**Hand-over after customer visit: 150 mm suction cup for sheet metal**

The customer is a specialist maker of robot tooling that sells through dealers. Its users feed steel and aluminium sheet into presses. They need a flat concave vacuum suction cup, 150 mm across the lip, complete with the fitting that joins it to the robot's tool. Volume is 3,000 a year.

**Load**
- Lift 33 kg at -60 kPa with a safety factor of two.
- Catalogue ratings at -90 kPa: 922 N straight pull and 902 N sideways.

**Work**
- Oily sheet, flat or domed to a radius of 180 mm. The cup must not mark it.
- At least 12 mm of stroke on flat sheet, to lift it clear of the stack.
- Indoors, 15 to 40 °C.

**Size**
- At most 65 mm high when free, because the press opening is tight.
- At most 450 g, because one tool carries many cups.

**Connections**
- The tool has a 3/8 NPT male nipple, fed by a hose of 8 mm bore. The nipple carries the cup.
- Some users add a bracket with four M4 screws on a 55 mm circle.
- Some want a blow-off line or vacuum switch on a second connection, G1/8. It is supplied closed.

**Upkeep**
- Lips wear out. Dealers want to stock the wearing part alone, and users want to change it within five minutes with hand tools while the rest stays on the tool.
- Grit must not reach the vacuum source. Whatever stops it must be cleanable from below without dismantling.

**Cost**
- The customer aims at a making cost of 40 euros, complete. The dealer's margin comes on top.

Processes and suppliers are open.

The designer's answer:

**What the vacuum gives and where the pull goes**

The worst sealing line is the inner edge of the lip's smooth band. At 117 mm across, -60 kPa gives only 60 kPa × π/4 × 117² = 645 N. Half of that is 32.9 kg, just short of the 33 kg asked. The band therefore begins at 120 mm, where 60 kPa × π/4 × 120² = 679 N and half is 34.6 kg, enough even if the rubber comes out 2% small. At -90 kPa this line gives 1,018 N against the 922 N asked.

Not all of the pull passes through the rubber's anchorage. The seal under the fitting is 68 mm across, so vacuum holds the fitting down with 90 kPa × π/4 × 68² = 327 N. The other 922 - 327 = 595 N must pass from soft rubber into metal. That joint decides the layout.

**Holding a soft neck that must also come off**

| Option | At the brief's limits | Verdict |
|---|---|---|
| Rubber bonded to the fitting | A worn lip takes about 125 g of machined aluminium with it | Loses on spares and cost |
| Band clamp on a plain neck | With oil (friction 0.3), 595 N needs 1,980 N of squeeze. Even a 12 mm wide band, which uses up the spare height, must press an 80 mm neck with 0.66 MPa all the time | Loses: it hangs on friction alone |
| Two-piece clamp ring in a groove, metal inside the neck | Two screws free the cup | Chosen |

A rubber flange alone would catch the clamp's lower rib by only (82.5 - 79)/2 = 1.75 mm. The 595 N would press on it with about 1.3 MPa, close to its modulus of about 1.5 MPa, and it would fold out of the groove. So an aluminium washer is moulded into the neck. Its raised brim is 81.7 mm across and reaches 1.35 mm over the rib, with 0.4 mm of rubber between.

The brim is 1.2 mm thick. The overlap fades over the last 8° at each end of each clamp half, so I count 91% of the circumference. At the brim's root, 74 mm across, the load is 595/(π × 74 × 0.91) = 2.8 N/mm. At the full lever of 3.85 mm the stress is 2.8 × 3.85/(1.2²/6) = 45 MPa. The sideways 902 N acts 24 mm lower and adds up to 902 × 24/(π × 40²) = 4.3 N/mm on one side. Together that is about 115 MPa, still well below the 276 MPa yield of 6061-T6. Lifts at half the ratings swing it by ±29 MPa, or ±43 MPa with a factor of 1.5 for the notch at the root; the fatigue strength is about 97 MPa.

**A dome that flattens without shutting off its own air**

The wall grows from about 3.5 mm at the lip's 4.5 mm bead to 7 mm at the neck, so the lip follows the sheet and the neck stays firm. Outside 120 mm the underside is smooth and seals.

Inside that circle a flattened dome would lie on the sheet and cut off the vacuum. Eight long ribs, eight short ribs and sixteen cleats keep channels open, none narrower than 2 mm.

The long ribs end in feet 14.2 mm above the lip, which set the stroke. Their soles rise inward at 7°. On a 180 mm dome, level soles would touch before the lip did; these leave 1.6 mm.

**One disc for port, clamp and seal**

The disc is aluminium. Its volume of about 46 cm³ weighs 125 g; in steel it would be 360 g and break the mass limit.

The 3/8 NPSF thread takes the NPT nipple, with thread sealant. It is 17.9 mm deep and runs down through the disc into a spigot in the cup's collar, so the fitting adds only 16 mm to the cup's 40.5 mm. A full-depth boss standing on the 9 mm disc would bring 67.4 mm, over the limit.

With the cup drawn down, 902 N sideways acts 42.3 mm below the port face: 38 N·m. At the 30 mm hexagon with its 16.8 mm thread this is about 16 MPa.

A land under the disc, 68 to 70.5 mm across, presses the 2.5 mm rim onto the washer by 0.6 mm. This seal carries none of the pull.

The four M4 holes are blind, so they cannot leak. The G1/8 port opens into the ring-shaped space under the disc, which eight holes join to the inside of the cup.

**Two screws that close everything**

The clamp's upper rib rides on the disc's 15° flange, so tightening draws the disc down. The lower rib squeezes the 3 mm wall of the groove by 0.5 mm. Pads round the screws meet and fix both squeezes, whatever the user's torque; the seam stays 0.8 mm open elsewhere.

Under full pull the slope parts the halves with 595 × tan 15°/π = 51 N, which is little. A side load square to the seam is worse: 902/2 = 451 N a screw, or 51 MPa in an M4. The last 0.3 N·m of tightening gives only about 375 N, so the pads may then part slightly. With the slope's share, keeping them shut takes about 480 N, or 0.38 N·m; a higher torque must be set, and tested for creep of the nylon, before release. Users should set the ears along the main direction of travel.

**Pieces at 3,000 a year**

| Piece | Material | Process | What it asks of the shape |
|---|---|---|---|
| Cup | Rubber (two-part polyurethane, 40 Shore A) | Cast in a hot mould | 1.5° draft, split ring for the groove |
| Support washer | Aluminium 6061-T6 | Turned, drilled, tumbled | Rounded brim, no burrs |
| Disc | Aluminium 6061-T6, black anodised | Turned, milled, tapped | Round form, holes from one side |
| Clamp halves | PA6-GF30 | Injection moulded | Pull along the screws, 0.6° draft, cored ears |
| Plug | Brass C360, nickel plated | Turned from hexagon bar | Head is the bar's own section |

The cost aim speaks against a die-casting tool for the disc, which would still need its threads cut. It also favours moulded clamp halves over milled ones, since they share their outside and channel.

Bought parts are two ISO 4762 M4×20 screws, two ISO 10511 M4 lock nuts, the plug's nylon ring and a rimmed gauze filter.

**Air, grit and cleaning**

Air runs between the ribs, up the central opening, through the gauze and out of the port. The port's core is 170 mm², so gauze only 30% open there matches the hose's 50 mm². The filter is pressed into a shallow recess facing down, where a brush reaches it. There are no cables; the vacuum hose is the only supply.

**Putting it together and changing the cup**

1. Cast the cup round the primed washer.
2. Press the filter into the disc; fit the plug with its ring.
3. Set the disc on the cup.
4. Press the nuts into the rear half and slide both halves on.
5. Tighten the screws in turn. They bite with the halves 6.5 mm apart, and the tongues enter at 4.8 mm, so no press is needed.
6. Test for leaks at -60 kPa.

To change a cup, the user takes off the clamp with a 3 mm key. The disc stays on the nipple.

**Check against the brief**

| Target | Verdict |
|---|---|
| 33 kg at -60 kPa, factor two | Met by calculation, 34.6 kg at the worst sealing line; still to be tested |
| 922 N pull | To be tested; 1,018 N of vacuum force |
| 902 N sideways | Missed on oily sheet: needs friction of 902/1,018 = 0.89 at the 120 mm line, and still 0.6 if the bead seals at 145.5 mm with 1,496 N, at least double the 0.3 taken above for oil. The soles of the ribs and cleats need a tread that cuts through oil, to be worked out and tested for grip and marks |
| 150 mm lip | Met |
| Height up to 65 mm | Met, 56.5 mm |
| Mass up to 450 g | Met by estimate, 390 g |
| Stroke of 12 mm | The feet allow 14.2 mm on flat sheet; that the vacuum draws the dome so far with 33 kg hanging is to be tested |
| Dome of 180 mm radius | Lip reaches it; seal to be tested |
| 15 to 40 °C, oil, no marks | To be tested |
| Nipple, 8 mm hose, G1/8, M4 circle | Met; a bracket needs openings for the hexagon and for the plug's head, which stand 7 mm and 3.3 mm above the disc's face |
| Cup change in five minutes | To be timed; two screws |
| Grit kept out, cleaned from below | Cleaning met: the gauze can be brushed from below. Keeping grit out missed: what is finer than the 0.4 mm openings passes. The gauze must be finer, by how much has to be worked out from what the vacuum source tolerates; it will clog sooner |
| 40 euros | Not costed, prices for every piece are needed before release; served by the moulded clamp, the turned disc and the separate cup |

Weak spots that stay open:
- The bonded washer may keep the neck from shrinking, leaving it up to 1.6 mm over size. The clamp's 86.6 mm skirt just admits that, but the groove's squeeze doubles to a third. The first castings must be measured, and the mould corrected if they are over size.
- On domed sheet the feet touch early, so little stroke is left. The customer must be asked whether it is enough.
- The G1/8 port bypasses the filter. A line connected there needs its own.
- If the vacuum supply fails, only a check valve outside the product holds the sheet, for a time still to be tested. With that valve every release needs the blow-off line, even when the supply works; the instructions must say both and tell people to keep clear of a held sheet. I still have to ask the customer whether the tools have this valve.

The model below has neither the tread on the soles nor the finer gauze. I release nothing without them.

design.py (build123d, millimetres) builds the pieces and their assembly, and ends with product, the parts list, where each made piece names the folder of its shop programs. Its other words: bodies: what moves as one, the first standing still; joins: how the copies of a body hold; joints: a tree, each at 0 in the pose drawn; holds_by: the pair that keeps a setting, or hand, or load; flexible: thin and springy; order: each copy with the way it comes from, and how far; show: about six seconds of the product at work; stands: false if it is held, hung or bolted down; mounted: what a wall, door or bench holds; flexes: a piece that bends as the hinge; part_of: the larger machine; in_place: wound, tied or threaded where it sits; carries: the load of its use; yearly: how many are made in a year; spec: the ratings, loads, sizes and flows of such a product; turn: leaves its place by turning; tools: tool points with their payload.

FILE: design.py
"""Flat concave suction cup, 150 mm, on a clamp-ring fitting with a 3/8 NPSF port and a mesh filter."""
import functools
import math

from build123d import *


# Cup: heights are from the free lip
LIP_D = 150
CUP_H = 40.5
STROKE = 14.2
TILT, BEND_Z = 5, 31.5  # how far the lip tips, in degrees, and where the neck bends
BEAD_D = 4.5
DOME_FOOT_D, DOME_R = 144.5, 85
NECK_D, NECK_Z, NECK_BLEND = 85, 30.2, 2
GROOVE_D, GROOVE_Z0, GROOVE_Z1 = 80, 34.5, 38
GROOVE_FLANK = 2  # degrees, the draft of the clamp's rib
FLANGE_D = 82.5
RIM_BORE, RIM_STEP, RIM_STEP_H = 68, 0.4, 0.7
COLLAR_D, COLLAR_BORE = 42.5, 30
FLOOR_Z = 34
ROOF_D, ROOF_Z = 66, 28  # the flat inside the dome
BEAD_LEAVE = 40  # degrees under the bead's middle, where the sealing band begins
VENTS, VENT_D, VENT_PCD = 8, 6.5, 57
CUP_DRAFT = 1.5  # degrees

# Ribs and cleats under the dome: their soles lie on one cone
SOLE_D, SOLE_Z, SOLE_SLOPE = 120, 9.85, 23
LONG_RIB_W, LONG_RIB_NOSE = 8.6, 16  # the nose's radius from the axis
SHORT_RIB_W, SHORT_RIB_NOSE = 7.2, 35
CLEAT_W, CLEAT_NOSE = 7.2, 50
# Under the neck the long ribs deepen into feet: they meet flat work at the stroke, and rise inward to clear work domed to R165
FOOT_D, FOOT_SLOPE, FOOT_HEEL = 64, 7, 10  # their outer circle; sole and heel in degrees
RIB_BURY = 3  # how far a rib's root reaches into the wall
RIB_PITCH = 360 / VENTS
RIB_TURN = -4  # the first short rib and its vent, from +x

# Support washer, moulded into the hollow under rim and collar: z = 0 is its underside.
# Its raised brim runs out inside the cup's flange and reaches over the clamp's lower rib all round, so that metal carries the pull.
WASHER_D, WASHER_BORE, WASHER_T = 74, 36, 4
BRIM_D, BRIM_BORE, BRIM_T = 81.7, 71.5, 1.2
BRIM_SKIN, BRIM_ROOT, BRIM_EDGE = 0.4, 0.8, 0.2  # the rubber under the brim, and the rounds at its root and its edge
WASHER_HOLE = 5

# Disc: z = 0 is the top of the cup's rim before it is squeezed
FITTING_H = 16
DISC_D, DISC_H, DISC_EDGE = 73, 9, 0.5
DISC_FLANGE_H, WEDGE = 3, 15  # the flange's edge and the slope of its back in degrees
SQUEEZE = 0.6  # the main seal: a land presses the cup's rim onto the washer by a quarter, clear of the load's path
LAND_D, LAND_FOOT_D = 70.5, 73  # the land's outer edge, and where its flank runs out
SPIGOT_D, SPIGOT_L = 29.8, 4
STEP_D, STEP_H, STEP_EDGE = 36.5, 0.5, 0.25  # the round step under the flats
BOSS_D, HEX_AF, HEX_BEVEL = 35, 30, 30
# The port is 3/8-18 NPSF of ASME B1.20.3. A dryseal thread seals crest on root, so it has its full form; the pitch diameter comes to 15.8.
PORT_D, PORT_CORE, PORT_PITCH = 16.8, 14.7, 25.4 / 18  # major diameter, minor diameter (37/64 in) and pitch
PORT_ANGLE, PORT_ROOT, PORT_MOUTH = 60, 0.13, 17  # between the flanks, the flat at the root, and the countersink
HOLE_PCD, HOLES = 55, 4
HOLE_D, HOLE_PITCH = 4, 0.7  # M4
HOLE_THREAD, HOLE_DRILL, HOLE_DRILLED = 6, 3.3, 7.3
SIDE_ANGLE = 45
SIDE_D, SIDE_PITCH, SIDE_MOUTH = 9.728, 25.4 / 28, 10  # G1/8 port of ISO 1179-1, threaded right up to its flat sealing face
FILTER_BORE, FILTER_DEPTH = 22, 2.1  # shallow, so that the gauze is brushed clean from inside the cup
BREAK, LEAD_IN = 0.3, 0.5

# Plug: z = 0 is the underside of its head
PLUG_AF, PLUG_HEAD, PLUG_TURN = 12, 2.8, 30
PLUG_L, PLUG_TIP = 8, 0.7  # G1/8 stud length of ISO 1179
PLUG_NECK_D, PLUG_NECK_L = 8.2, 1.85  # the thread's relief
SEAL_D, SEAL_T = 12, 0.5  # the flat sealing ring under the head
SEAL_BORE = 9.5  # it sits on a shoulder of this size, captive behind the thread's crests

# Clamp: z = 0 is the plane of the screws
CLAMP_Z = 41.5
CLAMP_UP, CLAMP_DOWN = 7.9, 7.4
RING_D, RING_BORE = 94, 74
BAND_TOP, BAND_R = -0.3, 3  # where the upright band ends, and its round into the shoulder
SHOULDER = 45
TOP_R, BOTTOM_R = 6, 4
EAR_L, EAR_W, EAR_BLEND = 111, 60, 10
SPLIT = 0.8
PAD_L, PAD_W, PAD_DRAFT = 10, 6, 10  # the ears meet on pads round the screws, which set the rubber's squeeze
SCREW_SPACING = 96
SCREW_HOLE = 4.5
HEAD_BORE, HEAD_SEAT = 7.7, 7.5
NUT_POCKET, NUT_SEAT = 7.2, 6
CRUSH_AF, CRUSH_D, CRUSH_L, CRUSH_LEAD = 6.7, 1, 3, 1.2  # six crush ribs keep each nut in: across their crests, size, length and lead-in
# Channel, skirt and lead-ins also take a neck 1.6 over size, as it comes if the bonded washer keeps it from shrinking
CHANNEL_D, CHANNEL_R = 83.6, 0.6  # its wall centres both flanges, and takes the side load from the washer's brim to the disc
SKIRT_BORE = 86.6
GRIP_D, NOSE_R = 79, 0.4  # the lower rib squeezes the groove's wall by a sixth
RIB_CLEAR, RIB_TAPER = 0.3, 8  # it passes over the neck's shoulder, and tapers toward its nose by so many degrees
FLARE, NOSE_FLARE, FLARE_ARC = 0.6, 1.3, 8  # the channel and the rib's nose open toward the split, over so many degrees, and nip no rubber
CLAMP_DRAFT = 0.6  # degrees along the screws
RIB_POCKET = (40.8, 5, 4.5, 12)  # x, z, length and depth of the coring in the upper rib
EAR_POCKET = (4.7, 6)  # z and length of the coring over each screw
SOCKET = (-4.5, 8)  # z and length of the front half's socket under each screw
POCKET_W, POCKET_FLOOR, POCKET_DRAFT = 2, 2, 1
TONGUE_L, TONGUE_PLAY, TONGUE_TIP = 5.2, 0.2, 0.4  # the rear half's tongues enter the sockets before the rubber is squeezed

# Bought parts
SCREW_D, SCREW_L, SCREW_HEAD_D, SCREW_HEAD_H, SCREW_KEY = 4, 20, 7, 4, 3  # ISO 4762 M4x20, tightened 0.3 N m beyond where the pads meet
SCREW_KEY_DEPTH, SCREW_EDGE = 2.2, 0.4
NUT_AF, NUT_HEX_H, NUT_H, NUT_COLLAR_D = 7, 3.2, 5, 6.6  # ISO 10511 M4, with a nylon insert against shaking loose
FILTER_D, FILTER_OPEN, FILTER_T = 22.1, 18, 1.5  # its folded rim is 0.1 tight in the disc, and vacuum draws it onto its shoulder
MESH_PITCH, MESH_WIRE = 1.5, 0.3


def tan(degrees):
    return math.tan(math.radians(degrees))


def polar(radius, degrees):
    return Vector(radius, 0).rotate(Axis.Z, degrees)


SIDE_AT = polar(HOLE_PCD / 2, SIDE_ANGLE)
WASHER_TOP = FLOOR_Z + WASHER_T
LIP = Vector(0, 0, -WASHER_TOP)  # the cup's own origin is the top of its washer
BRIM_Z = GROOVE_Z1 + BRIM_SKIN - FLOOR_Z
BRIM_TOP = BRIM_Z + BRIM_T
FILTER_SEAT = FILTER_DEPTH - SPIGOT_L
BEVEL_Z = FITTING_H - (BOSS_D - HEX_AF) / 2 * tan(HEX_BEVEL)
PLUG_THREAD_Z = -SEAL_T - PLUG_NECK_L
BEAD_AT = Vector((LIP_D - BEAD_D) / 2, BEAD_D / 2)


def wedge_z(radius):
    """Height of the sloping back of the disc's flange, above the cup's rim."""
    return DISC_FLANGE_H + (FLANGE_D / 2 - radius) * tan(WEDGE)


def flank_z(radius):
    """Height of the upper flank of the cup's groove."""
    return GROOVE_Z1 + (radius - FLANGE_D / 2) * tan(GROOVE_FLANK)


def washer_section():
    """Half the section of the support washer: a flat ring with a raised brim."""
    with BuildSketch() as section:
        Polygon((WASHER_BORE / 2, 0), (WASHER_D / 2, 0), (WASHER_D / 2, BRIM_Z), (BRIM_D / 2, BRIM_Z), (BRIM_D / 2, BRIM_TOP),
                (BRIM_BORE / 2, BRIM_TOP), (BRIM_BORE / 2, WASHER_T), (WASHER_BORE / 2, WASHER_T), align=None)
        corner = lambda radius, z: section.vertices().sort_by_distance((radius, z))[0]
        fillet(corner(WASHER_D / 2, BRIM_Z), BRIM_ROOT)
        fillet([corner(BRIM_BORE / 2, WASHER_T), corner(BRIM_BORE / 2, BRIM_TOP)], LEAD_IN)
        fillet([corner(BRIM_D / 2, BRIM_Z), corner(BRIM_D / 2, BRIM_TOP)], BRIM_EDGE)
    return section.sketch


def cup_section():
    """Half the section of the rubber: bead, dome, neck, and the rim and collar that lap over the washer."""
    lean, washer = tan(CUP_DRAFT), washer_section()
    band = BEAD_AT + polar(BEAD_D / 2, 180 + BEAD_LEAVE)
    crest = BEAD_AT + polar(BEAD_D / 2, math.degrees(math.acos((DOME_FOOT_D - LIP_D + BEAD_D) / BEAD_D)))
    neck = (NECK_D / 2, NECK_Z)
    lap = CUP_H - WASHER_TOP
    with BuildSketch() as section:
        with BuildLine():
            ThreePointArc(band, BEAD_AT + Vector(BEAD_D / 2, 0), crest)
            RadiusArc(crest, neck, -DOME_R)
            Polyline(
                neck, (NECK_D / 2 - (GROOVE_Z0 - NECK_Z) * lean, GROOVE_Z0), (GROOVE_D / 2, GROOVE_Z0),
                (GROOVE_D / 2, flank_z(GROOVE_D / 2)), (FLANGE_D / 2, GROOVE_Z1), (FLANGE_D / 2 - lap * lean, CUP_H),
                (RIM_BORE / 2 + lap * lean, CUP_H), (RIM_BORE / 2, WASHER_TOP + RIM_STEP_H),
                (RIM_BORE / 2 - RIM_STEP, WASHER_TOP + RIM_STEP_H), (RIM_BORE / 2 - RIM_STEP - RIM_STEP_H * lean, WASHER_TOP),
                (COLLAR_D / 2, WASHER_TOP), (COLLAR_D / 2 - lap * lean, CUP_H),
                (COLLAR_BORE / 2 + lap * lean, CUP_H), (COLLAR_BORE / 2, WASHER_TOP),
                (COLLAR_BORE / 2 + (WASHER_TOP - ROOF_Z) * lean, ROOF_Z), (ROOF_D / 2, ROOF_Z))
            ThreePointArc((ROOF_D / 2, ROOF_Z), (SOLE_D / 2, SOLE_Z), band)
        make_face()
        fillet(section.vertices().sort_by_distance(neck)[0], NECK_BLEND)
        with Locations((0, FLOOR_Z)):
            add(washer, mode=Mode.SUBTRACT)
    return section.sketch


def rib(width, nose):
    """A radial rib along +x with a round inner end; its outer end runs into the dome's wall. One that reaches under the neck has a foot."""
    end, top = SOLE_D / 2 + RIB_BURY / 3, ROOF_Z + RIB_BURY / 6
    sole = lambda radius: (radius, SOLE_Z + (SOLE_D / 2 - radius) * tan(SOLE_SLOPE))
    heel = lambda z: FOOT_D / 2 + (z - STROKE) * tan(FOOT_HEEL)
    with BuildPart() as bar:
        with BuildSketch(Plane.XY.offset(SOLE_Z - RIB_BURY / 3)):
            with Locations(((nose + end + width) / 2, 0)):
                SlotOverall(end + width - nose, width)
        extrude(amount=FLOOR_Z - SOLE_Z, taper=-CUP_DRAFT)
        with BuildSketch(Plane.YZ):
            Polygon((0, SOLE_Z), (heel(SOLE_Z), SOLE_Z), sole(heel(sole(FOOT_D / 2)[1])), sole(end),
                    (end, SOLE_Z + RIB_BURY), (NECK_D / 2 - RIB_BURY, top), (0, top), align=None)
        revolve(axis=Axis.Z, mode=Mode.INTERSECT)
    return bar.part


@functools.cache
def make_cup():
    section = cup_section()
    long_rib, short_rib, cleat = rib(LONG_RIB_W, LONG_RIB_NOSE), rib(SHORT_RIB_W, SHORT_RIB_NOSE), rib(CLEAT_W, CLEAT_NOSE)
    lean, vent = tan(CUP_DRAFT), FLOOR_Z - ROOF_Z + RIB_BURY
    foot_sole = lambda radius: (radius, STROKE + (FOOT_D / 2 - radius) * tan(FOOT_SLOPE))
    with BuildPart() as cup:
        with BuildSketch(Plane.XZ), Locations((0, LIP.Z)):
            add(section)
        revolve(axis=Axis.Z)
        with Locations(LIP), PolarLocations(0, VENTS):
            add(short_rib)
        with Locations(LIP), PolarLocations(0, VENTS, RIB_PITCH / 2):
            add(long_rib)
        with Locations(LIP), PolarLocations(0, 2 * VENTS, RIB_PITCH / 4):
            add(cleat)
        # the soles of the feet
        with BuildSketch(Plane.YZ), Locations((0, LIP.Z)):
            Polygon((0, 0), (SHORT_RIB_NOSE, 0), foot_sole(SHORT_RIB_NOSE), foot_sole(0), align=None)
        revolve(axis=Axis.Z, mode=Mode.SUBTRACT)
        with Locations(LIP + (0, 0, FLOOR_Z)), PolarLocations(VENT_PCD / 2, VENTS):
            Cone(VENT_D / 2 + vent * lean, VENT_D / 2, vent,
                 align=(Align.CENTER, Align.CENTER, Align.MAX), mode=Mode.SUBTRACT)
    return cup.part


def make_support_washer():
    section = washer_section()
    with BuildPart() as washer:
        with BuildSketch(Plane.XZ):
            add(section)
        revolve(axis=Axis.Z)
        with Locations((0, 0, WASHER_T)), PolarLocations(VENT_PCD / 2, VENTS):
            Hole(WASHER_HOLE / 2)
    return washer.part


def port_groove():
    """One right-hand turn of the port's thread, from +x at z = 0; it reaches a little into the bore."""
    inner = PORT_CORE / 2 - PORT_ROOT / 4
    wide = PORT_ROOT / 2 + (PORT_D / 2 - inner) * tan(PORT_ANGLE / 2)
    with BuildPart() as groove:
        with BuildLine():
            Helix(PORT_PITCH, PORT_PITCH, PORT_D / 2)
        with BuildSketch(Plane.XZ):
            Polygon((inner, -wide), (PORT_D / 2, -PORT_ROOT / 2), (PORT_D / 2, PORT_ROOT / 2), (inner, wide), align=None)
        sweep(is_frenet=True)
    return groove.part


def make_disc():
    groove = port_groove()
    with BuildPart() as disc:
        with BuildSketch(Plane.XZ) as section:
            Polygon(
                (FILTER_BORE / 2, -SPIGOT_L), (SPIGOT_D / 2, -SPIGOT_L), (SPIGOT_D / 2, 0),
                (RIM_BORE / 2, -SQUEEZE), (LAND_D / 2, -SQUEEZE), (LAND_FOOT_D / 2, 0),
                (FLANGE_D / 2, 0), (FLANGE_D / 2, DISC_FLANGE_H), (DISC_D / 2, wedge_z(DISC_D / 2)),
                (DISC_D / 2, DISC_H), (STEP_D / 2, DISC_H), (STEP_D / 2, DISC_H + STEP_H), (BOSS_D / 2, DISC_H + STEP_H), (BOSS_D / 2, BEVEL_Z),
                (HEX_AF / 2, FITTING_H), (PORT_CORE / 2, FITTING_H), (PORT_CORE / 2, FILTER_SEAT), (FILTER_BORE / 2, FILTER_SEAT), align=None)
            corner = lambda radius, z: section.vertices().sort_by_distance((radius, z))[0]
            fillet(corner(DISC_D / 2, DISC_H), DISC_EDGE)
            fillet(corner(STEP_D / 2, DISC_H + STEP_H), STEP_EDGE)
            chamfer([corner(SPIGOT_D / 2, -SPIGOT_L), corner(FILTER_BORE / 2, -SPIGOT_L)], LEAD_IN)
            chamfer([corner(FLANGE_D / 2, 0), corner(FLANGE_D / 2, DISC_FLANGE_H)], BREAK)
            chamfer(corner(PORT_CORE / 2, FITTING_H), (PORT_MOUTH - PORT_CORE) / 2)
        revolve(axis=Axis.Z)
        # the port's thread
        for turn in range(math.ceil((FITTING_H - FILTER_SEAT) / PORT_PITCH) + 2):
            with Locations((0, 0, FITTING_H - turn * PORT_PITCH)):
                add(groove, mode=Mode.SUBTRACT)
        # spanner flats
        with BuildSketch(Plane.XY.offset(DISC_H + STEP_H)):
            Circle(STEP_D)
            RegularPolygon(HEX_AF / 2, 6, major_radius=False, mode=Mode.SUBTRACT)
        extrude(amount=FITTING_H, mode=Mode.SUBTRACT)
        # blind mounting holes
        with Locations((0, 0, DISC_H)), PolarLocations(HOLE_PCD / 2, HOLES):
            Hole(HOLE_D / 2, HOLE_THREAD)
            Hole(HOLE_DRILL / 2, HOLE_DRILLED)
        # side port
        with Locations(SIDE_AT + Vector(0, 0, DISC_H)):
            CounterSinkHole(SIDE_D / 2, SIDE_MOUTH / 2, FITTING_H, 90)
    return disc.part


def make_plug():
    corner = PLUG_AF * 2 / 3  # beyond the hexagon's corners
    with BuildPart() as plug:
        with BuildSketch(Plane.XZ):
            Polygon(
                (0, -PLUG_L), (SIDE_D / 2 - PLUG_TIP, -PLUG_L), (SIDE_D / 2, PLUG_TIP - PLUG_L), (SIDE_D / 2, PLUG_THREAD_Z),
                (PLUG_NECK_D / 2, PLUG_THREAD_Z), (PLUG_NECK_D / 2, -SEAL_T), (SEAL_BORE / 2, -SEAL_T), (SEAL_BORE / 2, 0), (corner, 0),
                (corner, PLUG_HEAD - (corner - PLUG_AF / 2) * tan(HEX_BEVEL)), (PLUG_AF / 2, PLUG_HEAD), (0, PLUG_HEAD), align=None)
        revolve(axis=Axis.Z)
        with BuildSketch():
            RegularPolygon(PLUG_AF / 2, 6, major_radius=False)
        extrude(amount=PLUG_L + PLUG_HEAD, both=True, mode=Mode.INTERSECT)
    return plug.part


def round_in(radius, rise):
    """How far a round of that radius has drawn in, at that rise from its widest line."""
    return radius - math.sqrt(radius ** 2 - max(rise, 0) ** 2)


def clamp_levels():
    """Rows of the clamp's skin from the bottom up: height, and how far ring and ears lie inside their full outline."""
    sin = lambda degrees: math.sin(math.radians(degrees))
    low, high = BOTTOM_R - CLAMP_DOWN, CLAMP_UP - TOP_R
    slope_z0, slope_z1 = BAND_TOP + BAND_R * sin(SHOULDER), high + TOP_R * sin(SHOULDER)
    slope_in = lambda z: round_in(BAND_R, slope_z0 - BAND_TOP) + (z - slope_z0) * tan(SHOULDER)
    heights = [low - BOTTOM_R * sin(a) for a in (84, 70, 56, 42, 28, 14, 0)]
    heights += [low + (high - low) * k / 6 for k in range(1, 6)]
    heights += [high + TOP_R * sin(a) for a in (0, 8, 16, 25, 34, 44, 54, 64, 74, 84)]
    rows = []
    for z in heights:
        ear = round_in(BOTTOM_R, low - z) + round_in(TOP_R, z - high)
        if z < slope_z0:
            ring = round_in(BOTTOM_R, low - z) + round_in(BAND_R, z - BAND_TOP)
        elif z < slope_z1:
            ring = slope_in(z)
        else:
            ring = slope_in(slope_z1) + ear - round_in(TOP_R, slope_z1 - high)
        rows.append((z, ring, ear))
    return rows


@functools.cache
def clamp_skin():
    """The solid outside of one half, toward -y: a ring with a sloping shoulder, blended into the two ends of an ellipse."""
    with BuildPart() as skin:
        for z, ring, ear in clamp_levels():
            level = Plane.XY.rotated((CLAMP_DRAFT * z / CLAMP_DOWN, 0, 0))
            with BuildSketch(Plane((0, 0, z), level.x_dir, level.z_dir)) as outline:
                Circle(RING_D / 2 - ring)
                Ellipse(EAR_L / 2 - ear, EAR_W / 2 - ear)
                Rectangle(2 * EAR_L, RING_D, align=(Align.CENTER, Align.MAX), mode=Mode.INTERSECT)
                fillet(outline.vertices().filter_by_position(Axis.Y, -EAR_W / 2, -1), EAR_BLEND)
        loft()
        split(bisect_by=Plane.XZ.offset(SPLIT / 2))
    return skin.part


@functools.cache
def clamp_channel():
    """The room inside the clamp: the upper rib rides on the disc's flange, the lower one enters the cup's groove."""
    wedge = lambda d: (d / 2, CUP_H + wedge_z(d / 2) - CLAMP_Z)
    flank = lambda d: (d / 2, flank_z(d / 2) - CLAMP_Z)
    under = lambda d: (d / 2, GROOVE_Z0 + RIB_CLEAR + (SKIRT_BORE - d) / 2 * tan(RIB_TAPER) - CLAMP_Z)
    far = 2 * CLAMP_UP
    with BuildPart() as room:
        with BuildSketch(Plane.XZ) as section:
            Polygon((0, -far), (SKIRT_BORE / 2, -far), under(SKIRT_BORE), under(GRIP_D), flank(GRIP_D), flank(CHANNEL_D),
                    wedge(CHANNEL_D), wedge(RING_BORE), (RING_BORE / 2, far), (0, far), align=None)
            corner = lambda at: section.vertices().sort_by_distance(at)[0]
            fillet([corner(flank(CHANNEL_D)), corner(wedge(CHANNEL_D))], CHANNEL_R)
            fillet([corner(under(GRIP_D)), corner(flank(GRIP_D))], NOSE_R)
            chamfer(corner(wedge(RING_BORE)), BREAK)
        revolve(axis=Axis.Z)
        # the lead-in at each end: wide at the split, and sunk in the channel where it runs out
        for side in (0, 180):
            for turn, wide, nose in ((0, FLARE, NOSE_FLARE), (FLARE_ARC if side else -FLARE_ARC, -BREAK, -BREAK)):
                inner, rib_nose, wall = DISC_D / 2 - FLARE, GRIP_D / 2 + nose, CHANNEL_D / 2 + wide
                ledge = flank(GRIP_D)[1] - wide
                roof = lambda radius: (radius, wedge(2 * radius)[1] + wide)
                with BuildSketch(Plane.XZ.rotated((0, 0, side + turn))):
                    Polygon((inner, -CLAMP_DOWN), (rib_nose, -CLAMP_DOWN), (rib_nose, ledge), (wall, ledge), roof(wall), roof(inner), align=None)
            loft(ruled=True)
    return room.part


def ear_plane(depth):
    """A plane across the screws, that far from the middle of the split; its normal points out of the half."""
    return Plane.XZ.offset(depth)


EARS = [(side * SCREW_SPACING / 2, 0) for side in (-1, 1)]


def clamp_coring(seat, *ear_pockets):
    """What is formed from the split face: the screw holes as far as the seat, the pockets that keep the ears' walls even, and the sockets."""
    with BuildPart() as pins:
        with BuildSketch(ear_plane(seat)), Locations(*EARS):
            Circle(SCREW_HOLE / 2)
        extrude(amount=-seat, taper=-CLAMP_DRAFT)
        for x, z, length, depth in [RIB_POCKET, *((SCREW_SPACING / 2, *pocket, seat - POCKET_FLOOR) for pocket in ear_pockets)]:
            with BuildSketch(ear_plane(0)), Locations((-x, z), (x, z)):
                SlotOverall(length, POCKET_W)
            extrude(amount=depth, taper=POCKET_DRAFT)
    return pins.part


def ear_pads(tongues=False):
    """What stands on the split face: a pad round each screw and, on the rear half, the tongues that line the halves up."""
    z, length = SOCKET
    with BuildPart() as pads:
        if tongues:
            with BuildSketch(ear_plane(SPLIT / 2)), Locations(*EARS), Locations((0, z)):
                SlotOverall(length - TONGUE_PLAY, POCKET_W - TONGUE_PLAY)
            extrude(amount=-SPLIT / 2 - TONGUE_L, taper=POCKET_DRAFT)
            chamfer(pads.edges().group_by(Axis.Y)[-1], TONGUE_TIP)
        with BuildSketch(ear_plane(SPLIT / 2)), Locations(*EARS):
            SlotOverall(PAD_L, PAD_W)
        extrude(amount=-SPLIT / 2, taper=PAD_DRAFT)
    return pads.part


def head_bores():
    with BuildPart() as bores:
        with BuildSketch(ear_plane(HEAD_SEAT)), Locations(*EARS):
            Circle(HEAD_BORE / 2)
        extrude(amount=EAR_W / 2, taper=-CLAMP_DRAFT)
    return bores.part


def nut_pockets():
    with BuildPart() as pockets:
        with BuildSketch(ear_plane(NUT_SEAT)), Locations(*EARS):
            RegularPolygon(NUT_POCKET / 2, 6, major_radius=False, rotation=30)
        extrude(amount=EAR_W / 2, taper=-CLAMP_DRAFT)
        # a crush rib on each flat, with a pointed lead-in
        foot = (Align.CENTER, Align.CENTER, Align.MIN)
        with Locations(ear_plane(NUT_SEAT)), Locations(*EARS), PolarLocations((CRUSH_AF + CRUSH_D) / 2, 6):
            Cylinder(CRUSH_D / 2, CRUSH_L, align=foot, mode=Mode.SUBTRACT)
            with Locations((0, 0, CRUSH_L)):
                Cone(CRUSH_D / 2, CRUSH_D / 10, CRUSH_LEAD, align=foot, mode=Mode.SUBTRACT)
    return pockets.part


def front_features():
    return ear_pads(), head_bores(), clamp_coring(HEAD_SEAT, EAR_POCKET, SOCKET)


def rear_features():
    return ear_pads(tongues=True), nut_pockets(), clamp_coring(NUT_SEAT, EAR_POCKET)


def clamp_half(pads, recesses, coring):
    skin, channel = clamp_skin(), clamp_channel()
    with BuildPart() as half:
        add(skin)
        add(pads)
        add(channel, mode=Mode.SUBTRACT)
        add(recesses, mode=Mode.SUBTRACT)
        add(coring, mode=Mode.SUBTRACT)
    return half.part


def make_front_clamp():
    return clamp_half(*front_features())


def make_rear_clamp():
    return clamp_half(*rear_features())


def make_screw():
    with BuildPart() as screw:
        Cylinder(SCREW_HEAD_D / 2, SCREW_HEAD_H, align=(Align.CENTER, Align.CENTER, Align.MIN))
        fillet(screw.edges().sort_by(Axis.Z)[-1], SCREW_EDGE)
        Cylinder(SCREW_D / 2, SCREW_L, align=(Align.CENTER, Align.CENTER, Align.MAX))
        chamfer(screw.edges().sort_by(Axis.Z)[0], SCREW_EDGE)
        with BuildSketch(Plane.XY.offset(SCREW_HEAD_H)):
            RegularPolygon(SCREW_KEY / 2, 6, major_radius=False, rotation=30)
        extrude(amount=-SCREW_KEY_DEPTH, mode=Mode.SUBTRACT)
    return screw.part


def make_nut():
    with BuildPart() as nut:
        with BuildSketch():
            RegularPolygon(NUT_AF / 2, 6, major_radius=False, rotation=30)
        extrude(amount=NUT_HEX_H)
        Cylinder(NUT_COLLAR_D / 2, NUT_H, align=(Align.CENTER, Align.CENTER, Align.MIN))
        fillet(nut.edges().sort_by(Axis.Z)[-1], LEAD_IN)
        Hole(SCREW_D / 2)
    return nut.part


def make_plug_seal():
    with BuildPart() as ring:
        with BuildSketch():
            Circle(SEAL_D / 2)
            Circle(SEAL_BORE / 2, mode=Mode.SUBTRACT)
        extrude(amount=SEAL_T)
    return ring.part


def make_filter():
    wires = int(FILTER_OPEN / MESH_PITCH)
    with BuildPart() as disc:
        with BuildSketch(Plane.XY.offset((FILTER_T - MESH_WIRE) / 2)):
            with GridLocations(MESH_PITCH, 0, wires, 1):
                Rectangle(MESH_WIRE, FILTER_D)
            with GridLocations(0, MESH_PITCH, 1, wires):
                Rectangle(FILTER_D, MESH_WIRE)
            Circle((FILTER_D + FILTER_OPEN) / 4, mode=Mode.INTERSECT)
        extrude(amount=MESH_WIRE)
        with BuildSketch():
            Circle(FILTER_D / 2)
            Circle(FILTER_OPEN / 2, mode=Mode.SUBTRACT)
        extrude(amount=FILTER_T)
    return disc.part


FACE_Z = CUP_H + DISC_H
TOP_Z = CUP_H + FITTING_H

if __name__ == "__main__":
    screw, nut = make_screw(), make_nut()
    assembly = Compound(children=[
        Location((0, 0, WASHER_TOP), (0, 0, RIB_TURN)) * make_cup(),  # Cup-1
        Location((0, 0, FLOOR_Z), (0, 0, RIB_TURN)) * make_support_washer(),  # Support washer-1
        Location((0, 0, CUP_H)) * make_disc(),  # Disc-1
        Location((0, 0, CUP_H + FILTER_SEAT - FILTER_T)) * make_filter(),  # Mesh filter-1
        Location((SIDE_AT.X, SIDE_AT.Y, FACE_Z + SEAL_T), (0, 0, PLUG_TURN)) * make_plug(),  # Plug-1
        Location((SIDE_AT.X, SIDE_AT.Y, FACE_Z)) * make_plug_seal(),  # Plug seal-1
        Location((0, 0, CLAMP_Z)) * make_front_clamp(),  # Front clamp-1
        Location((0, 0, CLAMP_Z), (0, 0, 180)) * make_rear_clamp(),  # Rear clamp-1
        *[Location((x, -HEAD_SEAT, CLAMP_Z), (90, 0, 0)) * screw for x, _ in EARS],  # Screw
        *[Location((x, NUT_SEAT, CLAMP_Z), (-90, 0, 0)) * nut for x, _ in EARS],  # Nut
    ])

product = {
    "name": "Flat concave suction cup, 150 mm, 3/8 NPSF",
    "yearly": 3000,
    "pieces": {
        "Cup": {"folder": "cup", "material": "rubber", "finish": "translucent #b03c2a plastic"},
        "Support washer": {"folder": "support_washer", "material": "aluminium 6061-T6", "finish": "aluminium"},
        "Disc": {"folder": "disc", "material": "aluminium 6061-T6", "finish": "black anodised",
                 "threads": [{"male": False, "d": SIDE_D, "pitch": SIDE_PITCH, "from": [SIDE_AT.X, SIDE_AT.Y, DISC_H], "to": [SIDE_AT.X, SIDE_AT.Y, 0]}]},
        "Plug": {"folder": "plug", "material": "brass C360", "finish": "nickel",
                 "threads": [{"male": True, "d": SIDE_D, "pitch": SIDE_PITCH, "from": [0, 0, PLUG_THREAD_Z], "to": [0, 0, -PLUG_L]}]},
        "Front clamp": {"folder": "front_clamp", "material": "PA6-GF30", "finish": "#ffea28 plastic"},
        "Rear clamp": {"folder": "rear_clamp", "material": "PA6-GF30", "finish": "#ffea28 plastic"},
        "Screw": {"bought": "ISO4762 M4x20", "finish": "blackened steel"},
        "Nut": {"bought": "ISO10511 M4"},
        "Plug seal": {"bought": "captive flat sealing ring for G1/8, 9.5 x 12 x 0.5, nylon", "material": "PA6", "finish": "black plastic", "grams": 0.03, "flexible": True},
        "Mesh filter": {"bought": "rimmed filter disc 22 x 1.5, stainless gauze 0.4", "material": "stainless steel 304", "finish": "stainless steel", "grams": 1},
    },
    # Only the dome moves with the lip; the cup's neck and its washer stay in the clamp
    "bodies": {"fitting": ["Disc-1"], "lip": ["Cup-1"]},
    "joins": [["Cup-1", "Support washer-1", "overmould"], ["Front clamp-1", "Cup-1", "clamp"], ["Rear clamp-1", "Cup-1", "clamp"],
              ["Mesh filter-1", "Disc-1", "press"], ["Nut-1", "Rear clamp-1", "press"], ["Nut-2", "Rear clamp-1", "press"]],
    # No axis is driven. The dome bends below the neck: vacuum draws the lip up by the stroke, and it tips to meet slanted work.
    "joints": [{"name": "dome", "type": "turn-slide", "on": "fitting", "moves": "lip", "at": [0, 0, BEND_Z], "axis": [0, 0, 1], "about": [0, 1, 0],
                "range": {"slide": [0, STROKE], "turn": [-TILT, TILT]}, "flexes": "Cup-1", "holds_by": "load"}],
    # No cables, boards or sensors. Supply: vacuum to -90 kPa at the main port, through the mesh and the collar to the channels between
    # the ribs. The plugged side port reaches the same room through the eight vents, for blow-off or a vacuum switch.
    "order": [
        {"put": ["Support washer-1"]},
        {"put": ["Cup-1"], "in_place": "poured"},  # cast round the primed washer before assembly begins
        {"group": "fitting", "steps": [
            {"put": ["Disc-1"]},
            {"put": ["Mesh filter-1"], "from": [0, 0, -1], "travel": 10},
            {"group": "plug", "steps": [{"put": ["Plug-1"]}, {"put": ["Plug seal-1"], "from": [0, 0, -1], "travel": 12}]},
            {"put": ["@plug"], "from": [0, 0, 1], "travel": 20}]},
        {"put": ["@fitting"], "from": [0, 0, 1], "travel": 20},
        {"group": "rear half", "steps": [{"put": ["Rear clamp-1"]}, {"put": ["Nut-1", "Nut-2"], "from": [0, 1, 0], "travel": 20}]},
        {"put": ["@rear half"], "from": [0, 1, 0], "travel": 50},
        {"put": ["Front clamp-1"], "from": [0, -1, 0], "travel": 50},
        {"put": ["Screw-1", "Screw-2"], "from": [0, -1, 0], "travel": 30},
    ],
    "tools": [{"on": "Cup-1", "at": [0, 0, 0], "payload_kg": 33}],
    "show": [{"move": {"dome.turn": TILT}, "seconds": 0.7}, {"move": {"dome.turn": -TILT}, "seconds": 1}, {"move": {"dome.turn": 0}, "seconds": 0.6},
             {"move": {"dome.slide": STROKE}, "seconds": 2.2}, {"move": {"dome.slide": 0}, "seconds": 1.5}],
    "carries": [{"on": ["Cup-1"], "newtons": 922}, {"on": ["Cup-1"], "newtons": 902, "way": [1, 0, 0]}],  # the rated pull and shear at -90 kPa
    "spec": {
        "size": [LIP_D, LIP_D, TOP_Z],
        "grams": 390,
        "mates": [["Disc-1", "NPT 3/8"], ["Disc-1", "G1/8"], ["Disc-1", f"PCD {HOLE_PCD}"]],  # the port is straight NPSF, which takes an NPT nipple
        "flows": [{"of": "air", "bar": -0.9, "in": [0, 0, STROKE], "out": [0, 0, TOP_Z - 2], "bore": 8}],
    },
    "stands": False,  # in use it hangs from the robot's tool by its port
    "mounted": ["Disc-1"],
    "part_of": "robot gripper",
}
